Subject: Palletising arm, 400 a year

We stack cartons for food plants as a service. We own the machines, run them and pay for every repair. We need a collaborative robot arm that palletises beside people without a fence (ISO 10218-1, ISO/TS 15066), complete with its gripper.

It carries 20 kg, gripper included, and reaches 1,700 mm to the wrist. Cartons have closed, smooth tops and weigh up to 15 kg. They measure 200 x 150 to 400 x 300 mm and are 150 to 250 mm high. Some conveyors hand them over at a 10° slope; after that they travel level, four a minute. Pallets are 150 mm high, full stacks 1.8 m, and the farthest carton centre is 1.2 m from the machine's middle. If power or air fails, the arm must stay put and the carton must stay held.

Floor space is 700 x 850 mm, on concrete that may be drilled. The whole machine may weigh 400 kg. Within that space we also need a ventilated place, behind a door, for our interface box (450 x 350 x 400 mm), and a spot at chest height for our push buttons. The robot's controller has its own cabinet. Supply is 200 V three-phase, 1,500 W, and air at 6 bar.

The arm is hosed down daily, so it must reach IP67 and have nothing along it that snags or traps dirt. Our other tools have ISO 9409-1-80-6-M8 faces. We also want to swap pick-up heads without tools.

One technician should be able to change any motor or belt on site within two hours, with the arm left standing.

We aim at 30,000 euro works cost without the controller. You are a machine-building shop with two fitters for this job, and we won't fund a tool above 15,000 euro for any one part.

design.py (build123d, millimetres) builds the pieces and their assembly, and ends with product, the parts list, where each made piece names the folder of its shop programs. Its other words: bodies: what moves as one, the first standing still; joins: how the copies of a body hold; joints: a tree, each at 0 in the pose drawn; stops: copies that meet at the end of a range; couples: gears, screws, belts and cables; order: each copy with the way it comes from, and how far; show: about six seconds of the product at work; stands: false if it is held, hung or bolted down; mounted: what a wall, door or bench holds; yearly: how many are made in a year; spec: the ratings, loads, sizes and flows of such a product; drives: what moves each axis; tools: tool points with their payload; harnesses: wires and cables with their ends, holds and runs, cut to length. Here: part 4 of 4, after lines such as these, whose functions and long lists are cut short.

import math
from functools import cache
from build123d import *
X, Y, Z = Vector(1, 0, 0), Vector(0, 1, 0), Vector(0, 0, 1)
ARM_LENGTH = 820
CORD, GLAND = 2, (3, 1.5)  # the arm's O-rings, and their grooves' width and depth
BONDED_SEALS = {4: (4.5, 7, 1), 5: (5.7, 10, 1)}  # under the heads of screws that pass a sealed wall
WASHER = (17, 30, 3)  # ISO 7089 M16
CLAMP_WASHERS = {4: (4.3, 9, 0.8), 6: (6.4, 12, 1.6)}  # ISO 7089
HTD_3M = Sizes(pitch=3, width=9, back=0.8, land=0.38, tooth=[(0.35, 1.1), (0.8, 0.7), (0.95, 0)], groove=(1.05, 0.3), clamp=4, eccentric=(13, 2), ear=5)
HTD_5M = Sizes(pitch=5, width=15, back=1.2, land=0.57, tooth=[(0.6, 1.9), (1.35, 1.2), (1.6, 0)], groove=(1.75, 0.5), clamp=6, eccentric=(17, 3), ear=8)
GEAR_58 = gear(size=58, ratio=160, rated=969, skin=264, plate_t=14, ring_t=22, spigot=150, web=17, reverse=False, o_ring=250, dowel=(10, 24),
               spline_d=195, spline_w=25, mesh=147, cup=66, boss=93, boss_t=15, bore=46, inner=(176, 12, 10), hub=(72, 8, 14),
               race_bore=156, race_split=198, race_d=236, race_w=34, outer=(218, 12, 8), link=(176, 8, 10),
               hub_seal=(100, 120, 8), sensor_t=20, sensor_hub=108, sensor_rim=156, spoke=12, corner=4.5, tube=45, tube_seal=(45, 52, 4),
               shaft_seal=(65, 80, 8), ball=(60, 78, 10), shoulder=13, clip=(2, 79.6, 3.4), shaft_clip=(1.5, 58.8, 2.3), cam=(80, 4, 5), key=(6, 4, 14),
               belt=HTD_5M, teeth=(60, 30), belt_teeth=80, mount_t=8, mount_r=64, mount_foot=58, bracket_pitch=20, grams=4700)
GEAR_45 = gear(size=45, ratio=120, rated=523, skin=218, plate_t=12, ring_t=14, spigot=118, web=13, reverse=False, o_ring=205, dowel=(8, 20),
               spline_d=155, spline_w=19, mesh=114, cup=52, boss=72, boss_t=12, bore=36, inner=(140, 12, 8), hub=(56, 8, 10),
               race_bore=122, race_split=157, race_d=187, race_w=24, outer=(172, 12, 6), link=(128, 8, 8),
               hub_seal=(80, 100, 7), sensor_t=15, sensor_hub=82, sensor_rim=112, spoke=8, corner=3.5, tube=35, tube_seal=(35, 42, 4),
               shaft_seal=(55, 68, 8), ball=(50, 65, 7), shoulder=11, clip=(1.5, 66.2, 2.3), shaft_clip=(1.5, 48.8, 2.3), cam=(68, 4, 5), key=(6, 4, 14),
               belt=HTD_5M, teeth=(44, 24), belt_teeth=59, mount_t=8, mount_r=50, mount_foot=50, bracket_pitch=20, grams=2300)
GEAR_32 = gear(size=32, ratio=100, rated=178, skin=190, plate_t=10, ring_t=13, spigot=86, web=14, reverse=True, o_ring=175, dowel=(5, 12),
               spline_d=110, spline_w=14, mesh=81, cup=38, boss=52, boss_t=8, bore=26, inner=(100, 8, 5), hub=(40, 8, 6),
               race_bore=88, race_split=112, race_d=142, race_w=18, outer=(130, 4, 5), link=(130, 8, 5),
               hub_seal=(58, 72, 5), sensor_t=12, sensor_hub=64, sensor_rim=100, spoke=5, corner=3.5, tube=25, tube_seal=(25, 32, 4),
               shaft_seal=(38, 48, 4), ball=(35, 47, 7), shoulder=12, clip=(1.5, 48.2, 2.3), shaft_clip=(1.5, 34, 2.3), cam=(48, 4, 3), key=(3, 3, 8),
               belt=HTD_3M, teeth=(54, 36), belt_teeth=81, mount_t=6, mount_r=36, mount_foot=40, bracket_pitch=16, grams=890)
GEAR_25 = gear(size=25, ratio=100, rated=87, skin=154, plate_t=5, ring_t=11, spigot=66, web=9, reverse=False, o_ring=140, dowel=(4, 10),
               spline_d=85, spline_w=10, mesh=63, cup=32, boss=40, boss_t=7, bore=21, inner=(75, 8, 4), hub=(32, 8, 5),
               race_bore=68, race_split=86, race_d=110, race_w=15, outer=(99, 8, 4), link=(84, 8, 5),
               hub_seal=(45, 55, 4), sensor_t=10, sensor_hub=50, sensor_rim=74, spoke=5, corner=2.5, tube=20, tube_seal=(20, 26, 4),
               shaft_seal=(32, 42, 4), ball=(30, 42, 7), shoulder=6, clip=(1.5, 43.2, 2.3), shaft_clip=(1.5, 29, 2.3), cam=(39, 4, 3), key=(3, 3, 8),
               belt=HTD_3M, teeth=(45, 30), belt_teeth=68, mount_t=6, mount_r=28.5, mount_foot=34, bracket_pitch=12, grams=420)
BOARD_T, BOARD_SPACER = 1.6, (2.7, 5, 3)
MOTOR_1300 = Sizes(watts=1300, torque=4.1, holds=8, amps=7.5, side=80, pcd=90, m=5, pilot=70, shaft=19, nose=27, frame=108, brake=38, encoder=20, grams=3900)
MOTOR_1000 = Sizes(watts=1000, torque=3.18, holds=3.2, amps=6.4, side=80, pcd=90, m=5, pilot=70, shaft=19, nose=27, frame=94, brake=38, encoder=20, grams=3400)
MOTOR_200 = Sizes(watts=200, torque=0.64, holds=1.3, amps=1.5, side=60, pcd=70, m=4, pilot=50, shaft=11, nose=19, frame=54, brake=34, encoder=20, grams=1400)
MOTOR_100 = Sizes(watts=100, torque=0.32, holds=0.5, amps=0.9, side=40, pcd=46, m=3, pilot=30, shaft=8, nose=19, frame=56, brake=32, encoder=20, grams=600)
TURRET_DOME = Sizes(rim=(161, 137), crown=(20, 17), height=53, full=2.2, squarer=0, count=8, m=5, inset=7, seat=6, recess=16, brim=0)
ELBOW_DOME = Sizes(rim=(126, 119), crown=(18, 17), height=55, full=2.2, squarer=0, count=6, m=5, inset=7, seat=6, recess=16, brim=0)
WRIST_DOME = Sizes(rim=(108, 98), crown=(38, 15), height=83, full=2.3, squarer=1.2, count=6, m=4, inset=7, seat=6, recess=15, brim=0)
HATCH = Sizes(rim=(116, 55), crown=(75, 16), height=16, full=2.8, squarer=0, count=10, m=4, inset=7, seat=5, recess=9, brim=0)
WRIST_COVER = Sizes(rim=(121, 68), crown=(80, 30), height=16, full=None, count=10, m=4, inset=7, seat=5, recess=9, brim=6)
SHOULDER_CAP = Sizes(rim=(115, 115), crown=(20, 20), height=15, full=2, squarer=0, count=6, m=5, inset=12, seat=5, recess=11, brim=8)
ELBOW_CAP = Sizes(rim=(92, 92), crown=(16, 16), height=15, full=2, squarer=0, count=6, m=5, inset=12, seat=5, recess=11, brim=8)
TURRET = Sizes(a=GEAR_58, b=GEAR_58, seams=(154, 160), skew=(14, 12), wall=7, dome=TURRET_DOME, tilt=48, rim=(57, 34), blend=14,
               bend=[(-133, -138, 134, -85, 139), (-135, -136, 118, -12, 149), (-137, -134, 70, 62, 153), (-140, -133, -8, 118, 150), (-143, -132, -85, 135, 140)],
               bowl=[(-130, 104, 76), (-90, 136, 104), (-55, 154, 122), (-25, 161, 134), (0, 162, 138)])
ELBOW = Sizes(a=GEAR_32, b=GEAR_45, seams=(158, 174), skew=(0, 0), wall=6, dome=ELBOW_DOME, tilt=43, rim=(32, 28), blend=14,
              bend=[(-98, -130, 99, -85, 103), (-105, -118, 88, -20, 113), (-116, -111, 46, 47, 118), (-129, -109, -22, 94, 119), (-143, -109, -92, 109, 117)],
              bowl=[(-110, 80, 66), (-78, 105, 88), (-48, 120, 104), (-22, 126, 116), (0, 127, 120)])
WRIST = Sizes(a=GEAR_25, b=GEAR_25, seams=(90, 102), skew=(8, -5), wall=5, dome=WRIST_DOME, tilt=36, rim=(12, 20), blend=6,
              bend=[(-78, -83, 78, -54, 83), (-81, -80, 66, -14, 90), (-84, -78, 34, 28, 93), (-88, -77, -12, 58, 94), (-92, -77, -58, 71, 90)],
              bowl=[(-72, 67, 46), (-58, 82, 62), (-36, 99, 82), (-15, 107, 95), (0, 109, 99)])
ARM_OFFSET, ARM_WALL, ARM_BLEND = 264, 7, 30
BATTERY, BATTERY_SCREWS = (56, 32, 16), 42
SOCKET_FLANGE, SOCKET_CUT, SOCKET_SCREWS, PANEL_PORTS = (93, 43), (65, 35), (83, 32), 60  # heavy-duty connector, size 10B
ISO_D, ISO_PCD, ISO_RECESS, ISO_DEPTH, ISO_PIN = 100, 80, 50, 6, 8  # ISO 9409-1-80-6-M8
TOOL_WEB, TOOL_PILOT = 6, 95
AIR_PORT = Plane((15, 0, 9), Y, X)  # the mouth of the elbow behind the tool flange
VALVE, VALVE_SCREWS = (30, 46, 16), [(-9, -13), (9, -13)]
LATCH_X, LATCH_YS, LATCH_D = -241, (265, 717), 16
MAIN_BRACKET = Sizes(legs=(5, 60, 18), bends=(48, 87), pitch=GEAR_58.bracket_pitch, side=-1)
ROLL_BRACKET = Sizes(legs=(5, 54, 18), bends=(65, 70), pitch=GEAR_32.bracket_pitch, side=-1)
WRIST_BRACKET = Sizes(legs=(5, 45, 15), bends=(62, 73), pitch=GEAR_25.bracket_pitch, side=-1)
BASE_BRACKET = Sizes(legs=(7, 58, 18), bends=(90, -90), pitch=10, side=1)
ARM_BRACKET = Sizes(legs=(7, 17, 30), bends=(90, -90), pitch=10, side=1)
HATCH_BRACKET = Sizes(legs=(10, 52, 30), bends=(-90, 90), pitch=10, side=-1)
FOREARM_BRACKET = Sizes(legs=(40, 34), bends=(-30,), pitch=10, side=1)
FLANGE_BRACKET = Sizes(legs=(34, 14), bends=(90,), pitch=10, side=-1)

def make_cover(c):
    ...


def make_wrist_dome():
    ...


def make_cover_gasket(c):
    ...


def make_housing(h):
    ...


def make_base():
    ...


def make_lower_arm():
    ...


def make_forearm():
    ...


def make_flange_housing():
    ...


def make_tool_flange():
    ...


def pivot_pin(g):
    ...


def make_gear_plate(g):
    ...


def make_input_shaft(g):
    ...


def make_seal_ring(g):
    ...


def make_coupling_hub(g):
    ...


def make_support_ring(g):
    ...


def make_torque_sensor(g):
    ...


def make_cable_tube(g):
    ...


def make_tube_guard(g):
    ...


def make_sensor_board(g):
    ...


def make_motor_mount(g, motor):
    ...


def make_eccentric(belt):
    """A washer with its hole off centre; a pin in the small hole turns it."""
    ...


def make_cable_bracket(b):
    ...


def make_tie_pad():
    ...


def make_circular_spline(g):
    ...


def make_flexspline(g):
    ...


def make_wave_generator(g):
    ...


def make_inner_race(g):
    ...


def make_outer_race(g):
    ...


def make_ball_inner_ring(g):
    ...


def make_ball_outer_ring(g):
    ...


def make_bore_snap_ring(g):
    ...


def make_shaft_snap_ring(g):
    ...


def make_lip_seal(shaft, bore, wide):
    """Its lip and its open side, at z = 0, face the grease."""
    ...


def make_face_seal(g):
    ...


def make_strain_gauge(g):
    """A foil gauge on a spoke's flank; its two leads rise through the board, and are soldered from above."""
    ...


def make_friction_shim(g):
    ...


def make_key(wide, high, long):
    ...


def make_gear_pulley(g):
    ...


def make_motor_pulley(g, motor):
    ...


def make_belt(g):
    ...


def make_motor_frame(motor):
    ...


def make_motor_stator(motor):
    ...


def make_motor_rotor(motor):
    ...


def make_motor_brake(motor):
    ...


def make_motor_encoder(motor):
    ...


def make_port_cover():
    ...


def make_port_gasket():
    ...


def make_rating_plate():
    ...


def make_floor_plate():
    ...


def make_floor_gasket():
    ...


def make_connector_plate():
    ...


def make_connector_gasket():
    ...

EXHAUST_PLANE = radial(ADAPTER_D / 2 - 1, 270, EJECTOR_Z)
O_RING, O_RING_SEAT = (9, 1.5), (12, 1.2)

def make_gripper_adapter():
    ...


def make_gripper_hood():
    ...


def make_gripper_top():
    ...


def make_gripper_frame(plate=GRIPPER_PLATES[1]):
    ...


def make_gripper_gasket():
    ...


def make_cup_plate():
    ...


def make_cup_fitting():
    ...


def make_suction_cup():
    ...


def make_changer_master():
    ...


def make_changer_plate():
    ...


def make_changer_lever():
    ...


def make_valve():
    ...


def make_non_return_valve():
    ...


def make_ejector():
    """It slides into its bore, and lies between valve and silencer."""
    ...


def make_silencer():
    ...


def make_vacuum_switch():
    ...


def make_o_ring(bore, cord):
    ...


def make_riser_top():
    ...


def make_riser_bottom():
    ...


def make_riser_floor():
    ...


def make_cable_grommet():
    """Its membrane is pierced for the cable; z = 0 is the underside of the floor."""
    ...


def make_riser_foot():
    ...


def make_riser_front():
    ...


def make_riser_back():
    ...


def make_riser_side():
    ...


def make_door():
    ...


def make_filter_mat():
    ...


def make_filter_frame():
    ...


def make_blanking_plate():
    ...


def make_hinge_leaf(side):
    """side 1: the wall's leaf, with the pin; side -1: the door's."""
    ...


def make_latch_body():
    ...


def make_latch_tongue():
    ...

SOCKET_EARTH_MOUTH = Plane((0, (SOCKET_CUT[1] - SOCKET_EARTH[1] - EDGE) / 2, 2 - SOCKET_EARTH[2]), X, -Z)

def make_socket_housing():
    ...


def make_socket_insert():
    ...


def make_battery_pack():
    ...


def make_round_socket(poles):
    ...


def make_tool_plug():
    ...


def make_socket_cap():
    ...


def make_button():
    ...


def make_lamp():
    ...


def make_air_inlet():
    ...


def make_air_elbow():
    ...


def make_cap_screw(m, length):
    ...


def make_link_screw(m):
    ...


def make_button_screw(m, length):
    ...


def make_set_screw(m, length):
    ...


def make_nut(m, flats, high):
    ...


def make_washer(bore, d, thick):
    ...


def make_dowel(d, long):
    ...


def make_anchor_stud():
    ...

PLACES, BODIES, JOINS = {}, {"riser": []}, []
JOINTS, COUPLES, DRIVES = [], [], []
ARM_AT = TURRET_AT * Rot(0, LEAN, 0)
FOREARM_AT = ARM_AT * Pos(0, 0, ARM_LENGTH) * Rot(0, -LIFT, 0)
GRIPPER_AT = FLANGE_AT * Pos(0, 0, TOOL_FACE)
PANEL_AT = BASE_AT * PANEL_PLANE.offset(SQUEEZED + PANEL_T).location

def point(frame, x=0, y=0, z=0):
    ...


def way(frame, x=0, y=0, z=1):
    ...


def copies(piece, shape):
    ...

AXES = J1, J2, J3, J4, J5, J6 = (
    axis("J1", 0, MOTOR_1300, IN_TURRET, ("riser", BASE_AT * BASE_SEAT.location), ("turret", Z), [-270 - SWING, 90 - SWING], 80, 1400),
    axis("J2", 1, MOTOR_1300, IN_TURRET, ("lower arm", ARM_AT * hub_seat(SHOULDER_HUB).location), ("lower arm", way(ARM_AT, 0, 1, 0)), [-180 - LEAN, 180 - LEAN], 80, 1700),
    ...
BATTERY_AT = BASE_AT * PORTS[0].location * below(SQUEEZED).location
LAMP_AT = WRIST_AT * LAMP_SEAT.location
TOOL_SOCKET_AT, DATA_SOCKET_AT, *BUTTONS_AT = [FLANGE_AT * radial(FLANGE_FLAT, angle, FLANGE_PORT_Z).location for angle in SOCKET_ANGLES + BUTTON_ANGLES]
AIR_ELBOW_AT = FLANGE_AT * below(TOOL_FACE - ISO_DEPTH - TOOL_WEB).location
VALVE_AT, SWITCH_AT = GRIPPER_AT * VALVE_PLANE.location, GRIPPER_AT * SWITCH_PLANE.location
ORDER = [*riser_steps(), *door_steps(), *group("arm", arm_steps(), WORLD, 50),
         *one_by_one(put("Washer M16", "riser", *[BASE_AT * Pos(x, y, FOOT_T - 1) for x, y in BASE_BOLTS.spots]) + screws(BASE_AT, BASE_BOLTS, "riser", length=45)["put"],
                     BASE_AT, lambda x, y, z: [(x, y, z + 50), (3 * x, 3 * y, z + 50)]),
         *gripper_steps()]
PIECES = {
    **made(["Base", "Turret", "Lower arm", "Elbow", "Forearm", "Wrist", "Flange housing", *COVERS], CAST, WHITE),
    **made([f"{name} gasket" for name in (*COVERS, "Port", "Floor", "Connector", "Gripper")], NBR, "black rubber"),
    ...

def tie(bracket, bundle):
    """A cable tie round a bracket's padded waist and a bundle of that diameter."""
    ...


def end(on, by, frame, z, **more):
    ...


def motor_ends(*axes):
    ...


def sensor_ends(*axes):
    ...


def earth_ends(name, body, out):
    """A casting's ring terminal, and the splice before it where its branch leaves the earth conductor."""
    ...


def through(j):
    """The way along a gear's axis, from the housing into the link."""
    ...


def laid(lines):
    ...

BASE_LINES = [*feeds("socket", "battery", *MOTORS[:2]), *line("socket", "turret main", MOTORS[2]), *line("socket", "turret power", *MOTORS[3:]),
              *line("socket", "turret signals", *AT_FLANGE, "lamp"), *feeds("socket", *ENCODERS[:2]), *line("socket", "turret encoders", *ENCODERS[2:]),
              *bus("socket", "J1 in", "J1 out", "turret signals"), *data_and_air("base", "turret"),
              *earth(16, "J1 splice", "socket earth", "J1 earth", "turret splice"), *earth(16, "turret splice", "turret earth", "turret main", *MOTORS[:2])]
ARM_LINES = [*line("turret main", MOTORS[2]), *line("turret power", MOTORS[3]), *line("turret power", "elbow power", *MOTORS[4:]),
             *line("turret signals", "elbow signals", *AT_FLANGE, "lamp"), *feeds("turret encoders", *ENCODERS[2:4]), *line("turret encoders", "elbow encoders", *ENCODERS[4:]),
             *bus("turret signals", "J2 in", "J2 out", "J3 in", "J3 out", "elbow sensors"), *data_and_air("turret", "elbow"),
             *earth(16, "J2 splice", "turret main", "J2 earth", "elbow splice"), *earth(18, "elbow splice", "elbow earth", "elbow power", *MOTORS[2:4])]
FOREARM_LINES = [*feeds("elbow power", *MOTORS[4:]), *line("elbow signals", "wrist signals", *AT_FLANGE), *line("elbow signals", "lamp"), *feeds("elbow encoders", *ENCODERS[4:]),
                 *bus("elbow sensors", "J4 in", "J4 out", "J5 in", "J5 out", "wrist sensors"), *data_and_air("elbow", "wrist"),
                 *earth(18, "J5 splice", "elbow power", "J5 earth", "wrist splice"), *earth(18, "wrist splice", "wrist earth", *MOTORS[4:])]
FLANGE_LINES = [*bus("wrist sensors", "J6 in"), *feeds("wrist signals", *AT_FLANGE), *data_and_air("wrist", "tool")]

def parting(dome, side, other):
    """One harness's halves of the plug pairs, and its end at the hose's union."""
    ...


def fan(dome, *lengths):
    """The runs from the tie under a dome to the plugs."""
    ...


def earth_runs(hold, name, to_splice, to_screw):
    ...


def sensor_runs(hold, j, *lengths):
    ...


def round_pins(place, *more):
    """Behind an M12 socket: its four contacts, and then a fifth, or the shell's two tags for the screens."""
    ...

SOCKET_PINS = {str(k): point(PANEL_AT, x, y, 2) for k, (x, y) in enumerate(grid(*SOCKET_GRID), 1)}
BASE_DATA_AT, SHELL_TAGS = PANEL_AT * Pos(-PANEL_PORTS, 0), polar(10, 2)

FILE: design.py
HARNESSES = [
    {"name": "Base", **laid(BASE_LINES),
     "ends": {"socket": end("Socket insert-1", "solder", PANEL_AT, 2, pins=SOCKET_PINS),
              "socket earth": end("Socket housing-1", "ferrule", PANEL_AT * SOCKET_EARTH_MOUTH.location * Rot(180, 0, 0), 0),
              "base data": end("Ethernet socket-1", "solder", BASE_DATA_AT, -15, pins=round_pins(BASE_DATA_AT, *SHELL_TAGS)),
              "base air": end("Air inlet-1", "fitting", PANEL_AT * Pos(PANEL_PORTS, 0), -16),
              "battery": end("Battery pack-1", "JST PH 2", BATTERY_AT * Rot(180, 0, 0), -BATTERY[2]),
              **{f"{net} splice": {"by": "splice", "at": point(BATTERY_AT, z=z), "along": way(BATTERY_AT)} for net, z in (("BAT_3V6", 100), ("BAT_0V", 80))},
              **earth_ends("J1", "riser", (0, -1, 0.5)), **earth_ends("turret", "turret", (0, 0.3, 1)),
              **sensor_ends(J1), **motor_ends(J1, J2), **parting("turret", 1, "Lower arm")},
     "holds": {"base": tie("Base cable bracket-1", 16), "turret": tie(J1.bracket, 16)},
     "runs": [["socket", 105, "base"], ["socket earth", 120, "base"], ["base data", 112, "base"], ["base air", 112, "base"],
              ["base", 118, "BAT_3V6 splice", 21, "BAT_0V splice", 90, "battery"],
              *sensor_runs("base", J1, 160, 115), *earth_runs("base", "J1", 100, 26),
              ["base", 357, *through(J1)[::-1], "turret"], *earth_runs("turret", "turret", 210, 39),
              ["turret", 90, "J1 motor"], ["turret", 140, "J1 encoder"], ["turret", 125, "J2 motor"], ["turret", 110, "J2 encoder"], *fan("turret", 110, 102, 95, 95, 100, 105)]},
    {"name": "Lower arm", **laid(ARM_LINES),
     "ends": {**parting("turret", -1, "Base"), **earth_ends("J2", "lower arm", (-1, 0, 0.5)), **earth_ends("elbow", "elbow", (0, 0.3, 1)),
              **sensor_ends(J2, J3), **motor_ends(J3, J4), **parting("elbow", -1, "Forearm")},
     "holds": {"turret": tie(J2.bracket, 14), "shoulder": tie("Arm cable bracket-1", 14), "hub": tie("Arm cable bracket-2", 14), "elbow": tie(J3.bracket, 14)},
     "runs": [*fan("turret", 108, 102, 98, 100, 108, 114),
              ["turret", 359, *through(J2), "shoulder"], *sensor_runs("shoulder", J2, 235, 115), *earth_runs("shoulder", "J2", 155, 26),
              {"via": ["shoulder", 615, point(ARM_AT, -40, -ARM_OFFSET, ARM_LENGTH / 2), "hub"], "cover": "braid"}, *sensor_runs("hub", J3, 165, 128),
              ["hub", 346, *through(J3)[::-1], "elbow"], *earth_runs("elbow", "elbow", 95, 37),
              ["elbow", 65, "J3 motor"], ["elbow", 115, "J3 encoder"], ["elbow", 165, "J4 motor"], ["elbow", 120, "J4 encoder"], *fan("elbow", 118, 112, 105, 110, 112, 115)]},
    {"name": "Forearm", **laid(FOREARM_LINES),
     "ends": {**parting("elbow", 1, "Lower arm"), **earth_ends("J5", "forearm", (-1, 0, 0.5)), **earth_ends("wrist", "wrist", (-0.7, 0.2, 1)),
              **sensor_ends(J4, J5), **motor_ends(J5, J6), "lamp": end("Lamp-1", "solder", LAMP_AT, -12, pitch=3), **parting("wrist", -1, "Flange")},
     "holds": {"elbow": tie(J4.bracket, 10), "hatch": tie("Hatch cable bracket-1", 10), "fork": tie("Forearm cable bracket-1", 10), "wrist": tie(J5.bracket, 10)},
     "runs": [*fan("elbow", 112, 105, 110, 100, 103, 106),
              ["elbow", 340, *through(J4), "hatch"], *sensor_runs("hatch", J4, 155, 120),
              {"via": ["hatch", 468, point(FOREARM_AT, 590, -89), "fork"], "cover": "braid"}, *sensor_runs("fork", J5, 160, 170), *earth_runs("fork", "J5", 120, 27),
              ["fork", 276, *through(J5)[::-1], "wrist"], *earth_runs("wrist", "wrist", 90, 32),
              ["wrist", 88, "J5 motor"], ["wrist", 65, "J5 encoder"], ["wrist", 72, "J6 motor"], ["wrist", 65, "J6 encoder"], ["wrist", 145, "lamp"], *fan("wrist", 90, 85, 85, 90)]},
    {"name": "Flange", **laid(FLANGE_LINES),
     "ends": {**parting("wrist", 1, "Forearm"), **sensor_ends(J6),
              "tool": end("Tool socket-1", "solder", TOOL_SOCKET_AT, -15, pins=round_pins(TOOL_SOCKET_AT, (0, 0))),
              "tool data": end("Ethernet socket-2", "solder", DATA_SOCKET_AT, -15, pins=round_pins(DATA_SOCKET_AT, *SHELL_TAGS)),
              **{f"button {k}": end(f"Teach button-{k}", "solder", place, -18, pitch=4) for k, place in enumerate(BUTTONS_AT, 1)},
              "tool air": end("Air elbow-1", "fitting", AIR_ELBOW_AT * AIR_PORT.location * Rot(180, 0, 0), 0)},
     "holds": {"wrist": tie(J6.bracket, 8), "flange": tie("Flange cable bracket-1", 8)},
     "runs": [*fan("wrist", 85, 82, 82, 85),
              ["wrist", 196, *through(J6), "flange"],
              ["flange", 53, "J6 in"], ["flange", 58, "tool"], ["flange", 58, "tool data"], ["flange", 50, "button 1"], ["flange", 52, "button 2"],
              ["flange", 112, point(AIR_ELBOW_AT, 0, 18, 15), point(AIR_ELBOW_AT, 18, 32, 11), point(AIR_ELBOW_AT, 36, 14, 9), "tool air"]]},
    {"name": "Gripper",
     "ends": {"plug": {"on": "Tool socket-1", "drawn": "Tool plug-1", "by": "M12 5", "at": point(TOOL_SOCKET_AT, 0, 20, 18), "out": way(TOOL_SOCKET_AT, 0, 1, 0)},
              "valve": end("Valve-1", "solder", VALVE_AT * Pos(0, 0, VALVE[2] / 2) * Rot(0, -90, 0), -VALVE[0] / 2, pitch=3),
              "switch": end("Vacuum switch-1", "lead", SWITCH_AT * Rot(180, 0, 0), -20, pitch=2)},
     "holds": {"fork": {"at": point(TOOL_SOCKET_AT, 22, 53, 18), "along": way(TOOL_SOCKET_AT, 1, 1, 0)}},
     "runs": [{"via": ["plug", 43, "fork"], "cover": "sleeve"}, {"via": ["fork", 35, "valve"], "cover": "sleeve"}, {"via": ["fork", 85, "switch"], "cover": "sleeve"}],
     "wires": [["IO_24V", "plug.1", "switch.1", "AWG26 brown", 0.02], ["VALVE", "plug.2", "valve.1", "AWG26 white", 0.05], ["IO_0V", "plug.3", "valve.2", "AWG26 blue", 0.07],
               ["IO_0V", "valve.2", "switch.2", "AWG26 blue", 0.02], ["VACUUM", "plug.4", "switch.3", "AWG26 black", 0.01],
               ["BLOW_OFF", "plug.5", "valve.3", "AWG26 grey", 0.05]]}]


if __name__ == "__main__":
    assembly = Compound(children=[
        *copies("Base", make_base()),  # Base
        *copies("Turret", make_housing(TURRET)),  # Turret
        *copies("Lower arm", make_lower_arm()),  # Lower arm
        *copies("Elbow", make_housing(ELBOW)),  # Elbow
        *copies("Forearm", make_forearm()),  # Forearm
        *copies("Wrist", make_housing(WRIST)),  # Wrist
        *copies("Flange housing", make_flange_housing()),  # Flange housing
        *copies("Turret dome", make_cover(TURRET_DOME)),  # Turret dome
        *copies("Elbow dome", make_cover(ELBOW_DOME)),  # Elbow dome
        *copies("Wrist dome", make_wrist_dome()),  # Wrist dome
        *copies("Shoulder cap", make_cover(SHOULDER_CAP)),  # Shoulder cap
        *copies("Elbow cap", make_cover(ELBOW_CAP)),  # Elbow cap
        *copies("Forearm hatch", make_cover(HATCH)),  # Forearm hatch
        *copies("Wrist cover", make_cover(WRIST_COVER)),  # Wrist cover

        *copies("Turret dome gasket", make_cover_gasket(TURRET_DOME)),  # Turret dome gasket
        *copies("Elbow dome gasket", make_cover_gasket(ELBOW_DOME)),  # Elbow dome gasket
        *copies("Wrist dome gasket", make_cover_gasket(WRIST_DOME)),  # Wrist dome gasket
        *copies("Shoulder cap gasket", make_cover_gasket(SHOULDER_CAP)),  # Shoulder cap gasket
        *copies("Elbow cap gasket", make_cover_gasket(ELBOW_CAP)),  # Elbow cap gasket
        *copies("Forearm hatch gasket", make_cover_gasket(HATCH)),  # Forearm hatch gasket
        *copies("Wrist cover gasket", make_cover_gasket(WRIST_COVER)),  # Wrist cover gasket
        *copies("Port gasket", make_port_gasket()),  # Port gasket
        *copies("Floor gasket", make_floor_gasket()),  # Floor gasket
        *copies("Connector gasket", make_connector_gasket()),  # Connector gasket
        *copies("Gripper gasket", make_gripper_gasket()),  # Gripper gasket
        *copies("Main cable bracket", make_cable_bracket(MAIN_BRACKET)),  # Main cable bracket
        *copies("Roll cable bracket", make_cable_bracket(ROLL_BRACKET)),  # Roll cable bracket
        *copies("Wrist cable bracket", make_cable_bracket(WRIST_BRACKET)),  # Wrist cable bracket
        *copies("Base cable bracket", make_cable_bracket(BASE_BRACKET)),  # Base cable bracket
        *copies("Arm cable bracket", make_cable_bracket(ARM_BRACKET)),  # Arm cable bracket
        *copies("Forearm cable bracket", make_cable_bracket(FOREARM_BRACKET)),  # Forearm cable bracket
        *copies("Hatch cable bracket", make_cable_bracket(HATCH_BRACKET)),  # Hatch cable bracket
        *copies("Flange cable bracket", make_cable_bracket(FLANGE_BRACKET)),  # Flange cable bracket
        *copies("Riser foot", make_riser_foot()),  # Riser foot
        *copies("Riser bottom plate", make_riser_bottom()),  # Riser bottom plate
        *copies("Riser floor", make_riser_floor()),  # Riser floor
        *copies("Riser front", make_riser_front()),  # Riser front
        *copies("Riser back", make_riser_back()),  # Riser back
        *copies("Riser side", make_riser_side()),  # Riser side
        *copies("Riser top plate", make_riser_top()),  # Riser top plate
        *copies("Door", make_door()),  # Door
        *copies("Blanking plate", make_blanking_plate()),  # Blanking plate
        *copies("Filter frame", make_filter_frame()),  # Filter frame
        *copies("Floor plate", make_floor_plate()),  # Floor plate
        *copies("Connector plate", make_connector_plate()),  # Connector plate
        *copies("Rating plate", make_rating_plate()),  # Rating plate
        *copies("Tool flange", make_tool_flange()),  # Tool flange
        *copies("Port cover", make_port_cover()),  # Port cover
        *copies("Gripper adapter", make_gripper_adapter()),  # Gripper adapter
        *copies("Gripper top plate", make_gripper_top()),  # Gripper top plate
        *copies("Gripper frame", make_gripper_frame()),  # Gripper frame
        *copies("Cup plate", make_cup_plate()),  # Cup plate
        *copies("Gripper hood", make_gripper_hood()),  # Gripper hood
        *copies("Gear plate 58", make_gear_plate(GEAR_58)),  # Gear plate 58
        *copies("Seal ring 58", make_seal_ring(GEAR_58)),  # Seal ring 58
        *copies("Support ring 58", make_support_ring(GEAR_58)),  # Support ring 58
        *copies("Input shaft 58", make_input_shaft(GEAR_58)),  # Input shaft 58
        *copies("Coupling hub 58", make_coupling_hub(GEAR_58)),  # Coupling hub 58
        *copies("Torque sensor 58", make_torque_sensor(GEAR_58)),  # Torque sensor 58
        *copies("Cable tube 58", make_cable_tube(GEAR_58)),  # Cable tube 58
        *copies("Face seal 58", make_face_seal(GEAR_58)),  # Face seal 58
        *copies("Sensor board 58", make_sensor_board(GEAR_58)),  # Sensor board 58
        *copies("Circular spline 58", make_circular_spline(GEAR_58)),  # Circular spline 58
        *copies("Flexspline 58", make_flexspline(GEAR_58)),  # Flexspline 58
        *copies("Wave generator 58", make_wave_generator(GEAR_58)),  # Wave generator 58
        *copies("Roller bearing inner ring 58", make_inner_race(GEAR_58)),  # Roller bearing inner ring 58
        *copies("Roller bearing outer ring 58", make_outer_race(GEAR_58)),  # Roller bearing outer ring 58
        *copies("Ball bearing inner ring 58", make_ball_inner_ring(GEAR_58)),  # Ball bearing inner ring 58
        *copies("Ball bearing outer ring 58", make_ball_outer_ring(GEAR_58)),  # Ball bearing outer ring 58
        *copies("Bore snap ring 58", make_bore_snap_ring(GEAR_58)),  # Bore snap ring 58
        *copies("Shaft snap ring 58", make_shaft_snap_ring(GEAR_58)),  # Shaft snap ring 58
        *copies("Tube guard 58", make_tube_guard(GEAR_58)),  # Tube guard 58
        *copies("Tube seal 58", make_lip_seal(*GEAR_58.tube_seal)),  # Tube seal 58
        *copies("Shaft seal 58", make_lip_seal(*GEAR_58.shaft_seal)),  # Shaft seal 58
        *copies("Hub seal 58", make_lip_seal(*GEAR_58.hub_seal)),  # Hub seal 58
        *copies("Strain gauge 58", make_strain_gauge(GEAR_58)),  # Strain gauge 58
        *copies("Belt 58", make_belt(GEAR_58)),  # Belt 58
        *copies("Gear pulley 58", make_gear_pulley(GEAR_58)),  # Gear pulley 58
        *copies("Key 6x4x14", make_key(6, 4, 14)),  # Key 6x4x14
        *copies("Motor mount 58 for 1300 W", make_motor_mount(GEAR_58, MOTOR_1300)),  # Motor mount 58 for 1300 W
        *copies("Motor frame 1300 W", make_motor_frame(MOTOR_1300)),  # Motor frame 1300 W
        *copies("Motor stator 1300 W", make_motor_stator(MOTOR_1300)),  # Motor stator 1300 W
        *copies("Motor rotor 1300 W", make_motor_rotor(MOTOR_1300)),  # Motor rotor 1300 W
        *copies("Motor brake 1300 W", make_motor_brake(MOTOR_1300)),  # Motor brake 1300 W
        *copies("Motor encoder 1300 W", make_motor_encoder(MOTOR_1300)),  # Motor encoder 1300 W
        *copies("Motor pulley 58 for 1300 W", make_motor_pulley(GEAR_58, MOTOR_1300)),  # Motor pulley 58 for 1300 W
        *copies("Gear plate 45", make_gear_plate(GEAR_45)),  # Gear plate 45
        *copies("Seal ring 45", make_seal_ring(GEAR_45)),  # Seal ring 45
        *copies("Support ring 45", make_support_ring(GEAR_45)),  # Support ring 45
        *copies("Input shaft 45", make_input_shaft(GEAR_45)),  # Input shaft 45
        *copies("Coupling hub 45", make_coupling_hub(GEAR_45)),  # Coupling hub 45
        *copies("Torque sensor 45", make_torque_sensor(GEAR_45)),  # Torque sensor 45
        *copies("Cable tube 45", make_cable_tube(GEAR_45)),  # Cable tube 45
        *copies("Face seal 45", make_face_seal(GEAR_45)),  # Face seal 45
        *copies("Sensor board 45", make_sensor_board(GEAR_45)),  # Sensor board 45
        *copies("Circular spline 45", make_circular_spline(GEAR_45)),  # Circular spline 45
        *copies("Flexspline 45", make_flexspline(GEAR_45)),  # Flexspline 45
        *copies("Wave generator 45", make_wave_generator(GEAR_45)),  # Wave generator 45
        *copies("Roller bearing inner ring 45", make_inner_race(GEAR_45)),  # Roller bearing inner ring 45
        *copies("Roller bearing outer ring 45", make_outer_race(GEAR_45)),  # Roller bearing outer ring 45
        *copies("Ball bearing inner ring 45", make_ball_inner_ring(GEAR_45)),  # Ball bearing inner ring 45
        *copies("Ball bearing outer ring 45", make_ball_outer_ring(GEAR_45)),  # Ball bearing outer ring 45
        *copies("Bore snap ring 45", make_bore_snap_ring(GEAR_45)),  # Bore snap ring 45
        *copies("Shaft snap ring 45", make_shaft_snap_ring(GEAR_45)),  # Shaft snap ring 45
        *copies("Tube guard 45", make_tube_guard(GEAR_45)),  # Tube guard 45
        *copies("Tube seal 45", make_lip_seal(*GEAR_45.tube_seal)),  # Tube seal 45
        *copies("Shaft seal 45", make_lip_seal(*GEAR_45.shaft_seal)),  # Shaft seal 45
        *copies("Hub seal 45", make_lip_seal(*GEAR_45.hub_seal)),  # Hub seal 45
        *copies("Strain gauge 45", make_strain_gauge(GEAR_45)),  # Strain gauge 45
        *copies("Belt 45", make_belt(GEAR_45)),  # Belt 45
        *copies("Gear pulley 45", make_gear_pulley(GEAR_45)),  # Gear pulley 45
        *copies("Motor mount 45 for 1000 W", make_motor_mount(GEAR_45, MOTOR_1000)),  # Motor mount 45 for 1000 W
        *copies("Motor frame 1000 W", make_motor_frame(MOTOR_1000)),  # Motor frame 1000 W
        *copies("Motor stator 1000 W", make_motor_stator(MOTOR_1000)),  # Motor stator 1000 W
        *copies("Motor rotor 1000 W", make_motor_rotor(MOTOR_1000)),  # Motor rotor 1000 W
        *copies("Motor brake 1000 W", make_motor_brake(MOTOR_1000)),  # Motor brake 1000 W
        *copies("Motor encoder 1000 W", make_motor_encoder(MOTOR_1000)),  # Motor encoder 1000 W
        *copies("Motor pulley 45 for 1000 W", make_motor_pulley(GEAR_45, MOTOR_1000)),  # Motor pulley 45 for 1000 W
        *copies("Gear plate 32", make_gear_plate(GEAR_32)),  # Gear plate 32
        *copies("Seal ring 32", make_seal_ring(GEAR_32)),  # Seal ring 32
        *copies("Support ring 32", make_support_ring(GEAR_32)),  # Support ring 32
        *copies("Input shaft 32", make_input_shaft(GEAR_32)),  # Input shaft 32
        *copies("Coupling hub 32", make_coupling_hub(GEAR_32)),  # Coupling hub 32
        *copies("Torque sensor 32", make_torque_sensor(GEAR_32)),  # Torque sensor 32
        *copies("Cable tube 32", make_cable_tube(GEAR_32)),  # Cable tube 32
        *copies("Face seal 32", make_face_seal(GEAR_32)),  # Face seal 32
        *copies("Sensor board 32", make_sensor_board(GEAR_32)),  # Sensor board 32
        *copies("Circular spline 32", make_circular_spline(GEAR_32)),  # Circular spline 32
        *copies("Flexspline 32", make_flexspline(GEAR_32)),  # Flexspline 32
        *copies("Wave generator 32", make_wave_generator(GEAR_32)),  # Wave generator 32
        *copies("Roller bearing inner ring 32", make_inner_race(GEAR_32)),  # Roller bearing inner ring 32
        *copies("Roller bearing outer ring 32", make_outer_race(GEAR_32)),  # Roller bearing outer ring 32
        *copies("Ball bearing inner ring 32", make_ball_inner_ring(GEAR_32)),  # Ball bearing inner ring 32
        *copies("Ball bearing outer ring 32", make_ball_outer_ring(GEAR_32)),  # Ball bearing outer ring 32
        *copies("Bore snap ring 32", make_bore_snap_ring(GEAR_32)),  # Bore snap ring 32
        *copies("Shaft snap ring 32", make_shaft_snap_ring(GEAR_32)),  # Shaft snap ring 32
        *copies("Tube guard 32", make_tube_guard(GEAR_32)),  # Tube guard 32
        *copies("Tube seal 32", make_lip_seal(*GEAR_32.tube_seal)),  # Tube seal 32
        *copies("Shaft seal 32", make_lip_seal(*GEAR_32.shaft_seal)),  # Shaft seal 32
        *copies("Hub seal 32", make_lip_seal(*GEAR_32.hub_seal)),  # Hub seal 32
        *copies("Strain gauge 32", make_strain_gauge(GEAR_32)),  # Strain gauge 32
        *copies("Belt 32", make_belt(GEAR_32)),  # Belt 32
        *copies("Gear pulley 32", make_gear_pulley(GEAR_32)),  # Gear pulley 32
        *copies("Key 3x3x8", make_key(3, 3, 8)),  # Key 3x3x8
        *copies("Motor mount 32 for 200 W", make_motor_mount(GEAR_32, MOTOR_200)),  # Motor mount 32 for 200 W
        *copies("Motor frame 200 W", make_motor_frame(MOTOR_200)),  # Motor frame 200 W
        *copies("Motor stator 200 W", make_motor_stator(MOTOR_200)),  # Motor stator 200 W
        *copies("Motor rotor 200 W", make_motor_rotor(MOTOR_200)),  # Motor rotor 200 W
        *copies("Motor brake 200 W", make_motor_brake(MOTOR_200)),  # Motor brake 200 W
        *copies("Motor encoder 200 W", make_motor_encoder(MOTOR_200)),  # Motor encoder 200 W
        *copies("Motor pulley 32 for 200 W", make_motor_pulley(GEAR_32, MOTOR_200)),  # Motor pulley 32 for 200 W
        *copies("Gear plate 25", make_gear_plate(GEAR_25)),  # Gear plate 25
        *copies("Seal ring 25", make_seal_ring(GEAR_25)),  # Seal ring 25
        *copies("Support ring 25", make_support_ring(GEAR_25)),  # Support ring 25
        *copies("Input shaft 25", make_input_shaft(GEAR_25)),  # Input shaft 25
        *copies("Coupling hub 25", make_coupling_hub(GEAR_25)),  # Coupling hub 25
        *copies("Torque sensor 25", make_torque_sensor(GEAR_25)),  # Torque sensor 25
        *copies("Cable tube 25", make_cable_tube(GEAR_25)),  # Cable tube 25
        *copies("Face seal 25", make_face_seal(GEAR_25)),  # Face seal 25
        *copies("Sensor board 25", make_sensor_board(GEAR_25)),  # Sensor board 25
        *copies("Circular spline 25", make_circular_spline(GEAR_25)),  # Circular spline 25
        *copies("Flexspline 25", make_flexspline(GEAR_25)),  # Flexspline 25
        *copies("Wave generator 25", make_wave_generator(GEAR_25)),  # Wave generator 25
        *copies("Roller bearing inner ring 25", make_inner_race(GEAR_25)),  # Roller bearing inner ring 25
        *copies("Roller bearing outer ring 25", make_outer_race(GEAR_25)),  # Roller bearing outer ring 25
        *copies("Ball bearing inner ring 25", make_ball_inner_ring(GEAR_25)),  # Ball bearing inner ring 25
        *copies("Ball bearing outer ring 25", make_ball_outer_ring(GEAR_25)),  # Ball bearing outer ring 25
        *copies("Bore snap ring 25", make_bore_snap_ring(GEAR_25)),  # Bore snap ring 25
        *copies("Shaft snap ring 25", make_shaft_snap_ring(GEAR_25)),  # Shaft snap ring 25
        *copies("Tube guard 25", make_tube_guard(GEAR_25)),  # Tube guard 25
        *copies("Tube seal 25", make_lip_seal(*GEAR_25.tube_seal)),  # Tube seal 25
        *copies("Shaft seal 25", make_lip_seal(*GEAR_25.shaft_seal)),  # Shaft seal 25
        *copies("Hub seal 25", make_lip_seal(*GEAR_25.hub_seal)),  # Hub seal 25
        *copies("Strain gauge 25", make_strain_gauge(GEAR_25)),  # Strain gauge 25
        *copies("Friction shim 25", make_friction_shim(GEAR_25)),  # Friction shim 25
        *copies("Belt 25", make_belt(GEAR_25)),  # Belt 25
        *copies("Gear pulley 25", make_gear_pulley(GEAR_25)),  # Gear pulley 25
        *copies("Motor mount 25 for 200 W", make_motor_mount(GEAR_25, MOTOR_200)),  # Motor mount 25 for 200 W
        *copies("Motor pulley 25 for 200 W", make_motor_pulley(GEAR_25, MOTOR_200)),  # Motor pulley 25 for 200 W
        *copies("Motor mount 25 for 100 W", make_motor_mount(GEAR_25, MOTOR_100)),  # Motor mount 25 for 100 W
        *copies("Motor frame 100 W", make_motor_frame(MOTOR_100)),  # Motor frame 100 W
        *copies("Motor stator 100 W", make_motor_stator(MOTOR_100)),  # Motor stator 100 W
        *copies("Motor rotor 100 W", make_motor_rotor(MOTOR_100)),  # Motor rotor 100 W
        *copies("Motor brake 100 W", make_motor_brake(MOTOR_100)),  # Motor brake 100 W
        *copies("Motor encoder 100 W", make_motor_encoder(MOTOR_100)),  # Motor encoder 100 W
        *copies("Motor pulley 25 for 100 W", make_motor_pulley(GEAR_25, MOTOR_100)),  # Motor pulley 25 for 100 W
        *copies("Tie pad", make_tie_pad()),  # Tie pad
        *copies("Eccentric M4", make_eccentric(HTD_3M)),  # Eccentric M4
        *copies("Eccentric M6", make_eccentric(HTD_5M)),  # Eccentric M6
        *copies("End board 25", make_sensor_board(GEAR_25)),  # End board 25
        *copies("Board spacer", make_washer(*BOARD_SPACER)),  # Board spacer
        *copies("Washer M4", make_washer(*CLAMP_WASHERS[4])),  # Washer M4
        *copies("Washer M6", make_washer(*CLAMP_WASHERS[6])),  # Washer M6
        *copies("Link screw M8x25", make_link_screw(8)),  # Link screw M8x25
        *copies("Link screw M10x35", make_link_screw(10)),  # Link screw M10x35
        *copies("Dowel 10x24", make_dowel(*GEAR_58.dowel)),  # Dowel 10x24
        *copies("Dowel 8x20", make_dowel(*GEAR_45.dowel)),  # Dowel 8x20
        *copies("Dowel 5x12", make_dowel(*GEAR_32.dowel)),  # Dowel 5x12
        *copies("Dowel 4x10", make_dowel(*GEAR_25.dowel)),  # Dowel 4x10
        *copies("Dowel 6x24", make_dowel(*pivot_pin(GEAR_58))),  # Dowel 6x24
        *copies("Dowel 4x16", make_dowel(*pivot_pin(GEAR_25))),  # Dowel 4x16
        *copies("Washer M16", make_washer(*WASHER)),  # Washer M16
        *copies("Nut M16", make_nut(16, 24, 14.8)),  # Nut M16
        *copies("Button screw M4x6", make_button_screw(4, 6)),  # Button screw M4x6
        *copies("Button screw M3x8", make_button_screw(3, 8)),  # Button screw M3x8
        *copies("Button screw M4x8", make_button_screw(4, 8)),  # Button screw M4x8
        *copies("Nut M4", make_nut(4, 7, 3.2)),  # Nut M4
        *copies("Cap screw M5x12", make_cap_screw(5, 12)),  # Cap screw M5x12
        *copies("Set screw M3x5", make_set_screw(3, 5)),  # Set screw M3x5
        *copies("O-ring 250x2", make_o_ring(GEAR_58.o_ring, CORD)),  # O-ring 250x2
        *copies("Cap screw M10x100", make_cap_screw(10, 100)),  # Cap screw M10x100
        *copies("Cap screw M8x40", make_cap_screw(8, 40)),  # Cap screw M8x40
        *copies("Cap screw M14x30", make_cap_screw(14, 30)),  # Cap screw M14x30
        *copies("Cap screw M2.5x8", make_cap_screw(2.5, 8)),  # Cap screw M2.5x8
        *copies("Cap screw M5x14", make_cap_screw(5, 14)),  # Cap screw M5x14
        *copies("Cap screw M3x8", make_cap_screw(3, 8)),  # Cap screw M3x8
        *copies("Cap screw M6x20", make_cap_screw(6, 20)),  # Cap screw M6x20
        *copies("Cap screw M5x50", make_cap_screw(5, 50)),  # Cap screw M5x50
        *copies("Cap screw M3x10", make_cap_screw(3, 10)),  # Cap screw M3x10
        *copies("O-ring 175x2", make_o_ring(GEAR_32.o_ring, CORD)),  # O-ring 175x2
        *copies("O-ring 205x2", make_o_ring(GEAR_45.o_ring, CORD)),  # O-ring 205x2
        *copies("Cap screw M8x75", make_cap_screw(8, 75)),  # Cap screw M8x75
        *copies("Cap screw M6x40", make_cap_screw(6, 40)),  # Cap screw M6x40
        *copies("Cap screw M10x25", make_cap_screw(10, 25)),  # Cap screw M10x25
        *copies("Cap screw M4x25", make_cap_screw(4, 25)),  # Cap screw M4x25
        *copies("Cap screw M4x12", make_cap_screw(4, 12)),  # Cap screw M4x12
        *copies("O-ring 140x2", make_o_ring(GEAR_25.o_ring, CORD)),  # O-ring 140x2
        *copies("Cap screw M4x45", make_cap_screw(4, 45)),  # Cap screw M4x45
        *copies("Cap screw M5x16", make_cap_screw(5, 16)),  # Cap screw M5x16
        *copies("Cap screw M3x12", make_cap_screw(3, 12)),  # Cap screw M3x12
        *copies("Cap screw M4x8", make_cap_screw(4, 8)),  # Cap screw M4x8
        *copies("Cap screw M4x10", make_cap_screw(4, 10)),  # Cap screw M4x10
        *copies("Cap screw M3x6", make_cap_screw(3, 6)),  # Cap screw M3x6
        *copies("Cap screw M4x6", make_cap_screw(4, 6)),  # Cap screw M4x6
        *copies("Button screw M4x10", make_button_screw(4, 10)),  # Button screw M4x10
        *copies("Cap screw M4x14", make_cap_screw(4, 14)),  # Cap screw M4x14
        *copies("O-ring 95x2", make_o_ring(TOOL_PILOT, CORD)),  # O-ring 95x2
        *copies("Cap screw M16x45", make_cap_screw(16, 45)),  # Cap screw M16x45
        *copies("Dowel 8x16", make_dowel(ISO_PIN, 2 * ISO_PIN)),  # Dowel 8x16
        *copies("O-ring 9x1.5", make_o_ring(*O_RING)),  # O-ring 9x1.5
        *copies("Cap screw M8x30", make_cap_screw(8, 30)),  # Cap screw M8x30
        *copies("Cap screw M3x20", make_cap_screw(3, 20)),  # Cap screw M3x20
        *copies("Cap screw M5x40", make_cap_screw(5, 40)),  # Cap screw M5x40
        *copies("Cap screw M4x40", make_cap_screw(4, 40)),  # Cap screw M4x40
        *copies("Cap screw M4x30", make_cap_screw(4, 30)),  # Cap screw M4x30
        *copies("Cap screw M5x20", make_cap_screw(5, 20)),  # Cap screw M5x20
        *copies("Cap screw M5x45", make_cap_screw(5, 45)),  # Cap screw M5x45
        *copies("Cap screw M5x30", make_cap_screw(5, 30)),  # Cap screw M5x30
        *copies("Anchor stud", make_anchor_stud()),  # Anchor stud
        *copies("Bonded seal M4", make_washer(*BONDED_SEALS[4])),  # Bonded seal M4
        *copies("Bonded seal M5", make_washer(*BONDED_SEALS[5])),  # Bonded seal M5
        *copies("Hinge wall leaf", make_hinge_leaf(1)),  # Hinge wall leaf
        *copies("Hinge door leaf", make_hinge_leaf(-1)),  # Hinge door leaf
        *copies("Latch body", make_latch_body()),  # Latch body
        *copies("Latch tongue", make_latch_tongue()),  # Latch tongue
        *copies("Latch nut", make_nut(LATCH_D, 19, 3)),  # Latch nut
        *copies("Filter mat", make_filter_mat()),  # Filter mat
        *copies("Cable grommet", make_cable_grommet()),  # Cable grommet
        *copies("Socket housing", make_socket_housing()),  # Socket housing
        *copies("Socket insert", make_socket_insert()),  # Socket insert
        *copies("Ethernet socket", make_round_socket(4)),  # Ethernet socket
        *copies("Tool socket", make_round_socket(5)),  # Tool socket
        *copies("Tool plug", make_tool_plug()),  # Tool plug
        *copies("Socket cap", make_socket_cap()),  # Socket cap
        *copies("Teach button", make_button()),  # Teach button
        *copies("Lamp", make_lamp()),  # Lamp
        *copies("Air inlet", make_air_inlet()),  # Air inlet
        *copies("Air elbow", make_air_elbow()),  # Air elbow
        *copies("Battery pack", make_battery_pack()),  # Battery pack
        *copies("Valve", make_valve()),  # Valve
        *copies("Ejector", make_ejector()),  # Ejector
        *copies("Non-return valve", make_non_return_valve()),  # Non-return valve
        *copies("Silencer", make_silencer()),  # Silencer
        *copies("Vacuum switch", make_vacuum_switch()),  # Vacuum switch
        *copies("Changer master", make_changer_master()),  # Changer master
        *copies("Changer plate", make_changer_plate()),  # Changer plate
        *copies("Changer lever", make_changer_lever()),  # Changer lever
        *copies("Cup fitting", make_cup_fitting()),  # Cup fitting
        *copies("Suction cup", make_suction_cup()),  # Suction cup
    ])

product = {
    "name": "Palletizing cobot on a riser",
    "yearly": 400,
    "pieces": PIECES,
    "bodies": BODIES,
    "joins": JOINS,
    "joints": JOINTS,
    "stops": [{"joint": "door", "at": 0, "between": ["Door-1", "Riser front-1"]}],
    "couples": COUPLES,
    "drives": DRIVES,
    "tools": [{"on": "Tool flange-1", "at": point(GRIPPER_AT), "payload_kg": 20}],
    "order": ORDER,
    "harnesses": HARNESSES,
    "show": [{"move": {"J2": 1, "J3": -3, "J5": 4}, "seconds": 0.6},
             {"move": {"J2": -8, "J3": 0, "J5": -8}, "seconds": 0.7},
             {"move": {"J1": -185, "J2": 30, "J3": -18, "J5": 48, "J6": 90}, "seconds": 3.8},
             {"move": {"J2": 64, "J5": 82}, "seconds": 1.3},
             {"move": {"J2": 15, "J3": -10, "J4": 35, "J5": 25}, "seconds": 1.1},
             {"move": {"J1": 0, "J2": 0, "J3": 0, "J4": 0, "J5": 0, "J6": 0}, "seconds": 3.5}],
    "stands": False,
    "mounted": ["Riser foot-1", "Riser foot-2", *[f"Anchor stud-{k + 1}" for k in range(4)]],
    "spec": {"grams": 338000,  # the arm's 140 kg, and an estimate of 195 kg for the riser and 3 kg for the gripper
             "volts": 200, "watts": 1500, "mates": [["Tool flange-1", f"PCD {ISO_PCD}"]], "loads": [{"on": "Cup plate-1", "newtons": 200, "way": -Z}],
             "flows": [{"of": "air", "bar": 0.6, "in": point(PLACES["Cup fitting"][0]), "out": point(GRIPPER_AT * EXHAUST_PLANE.location), "bore": 2}]},
}
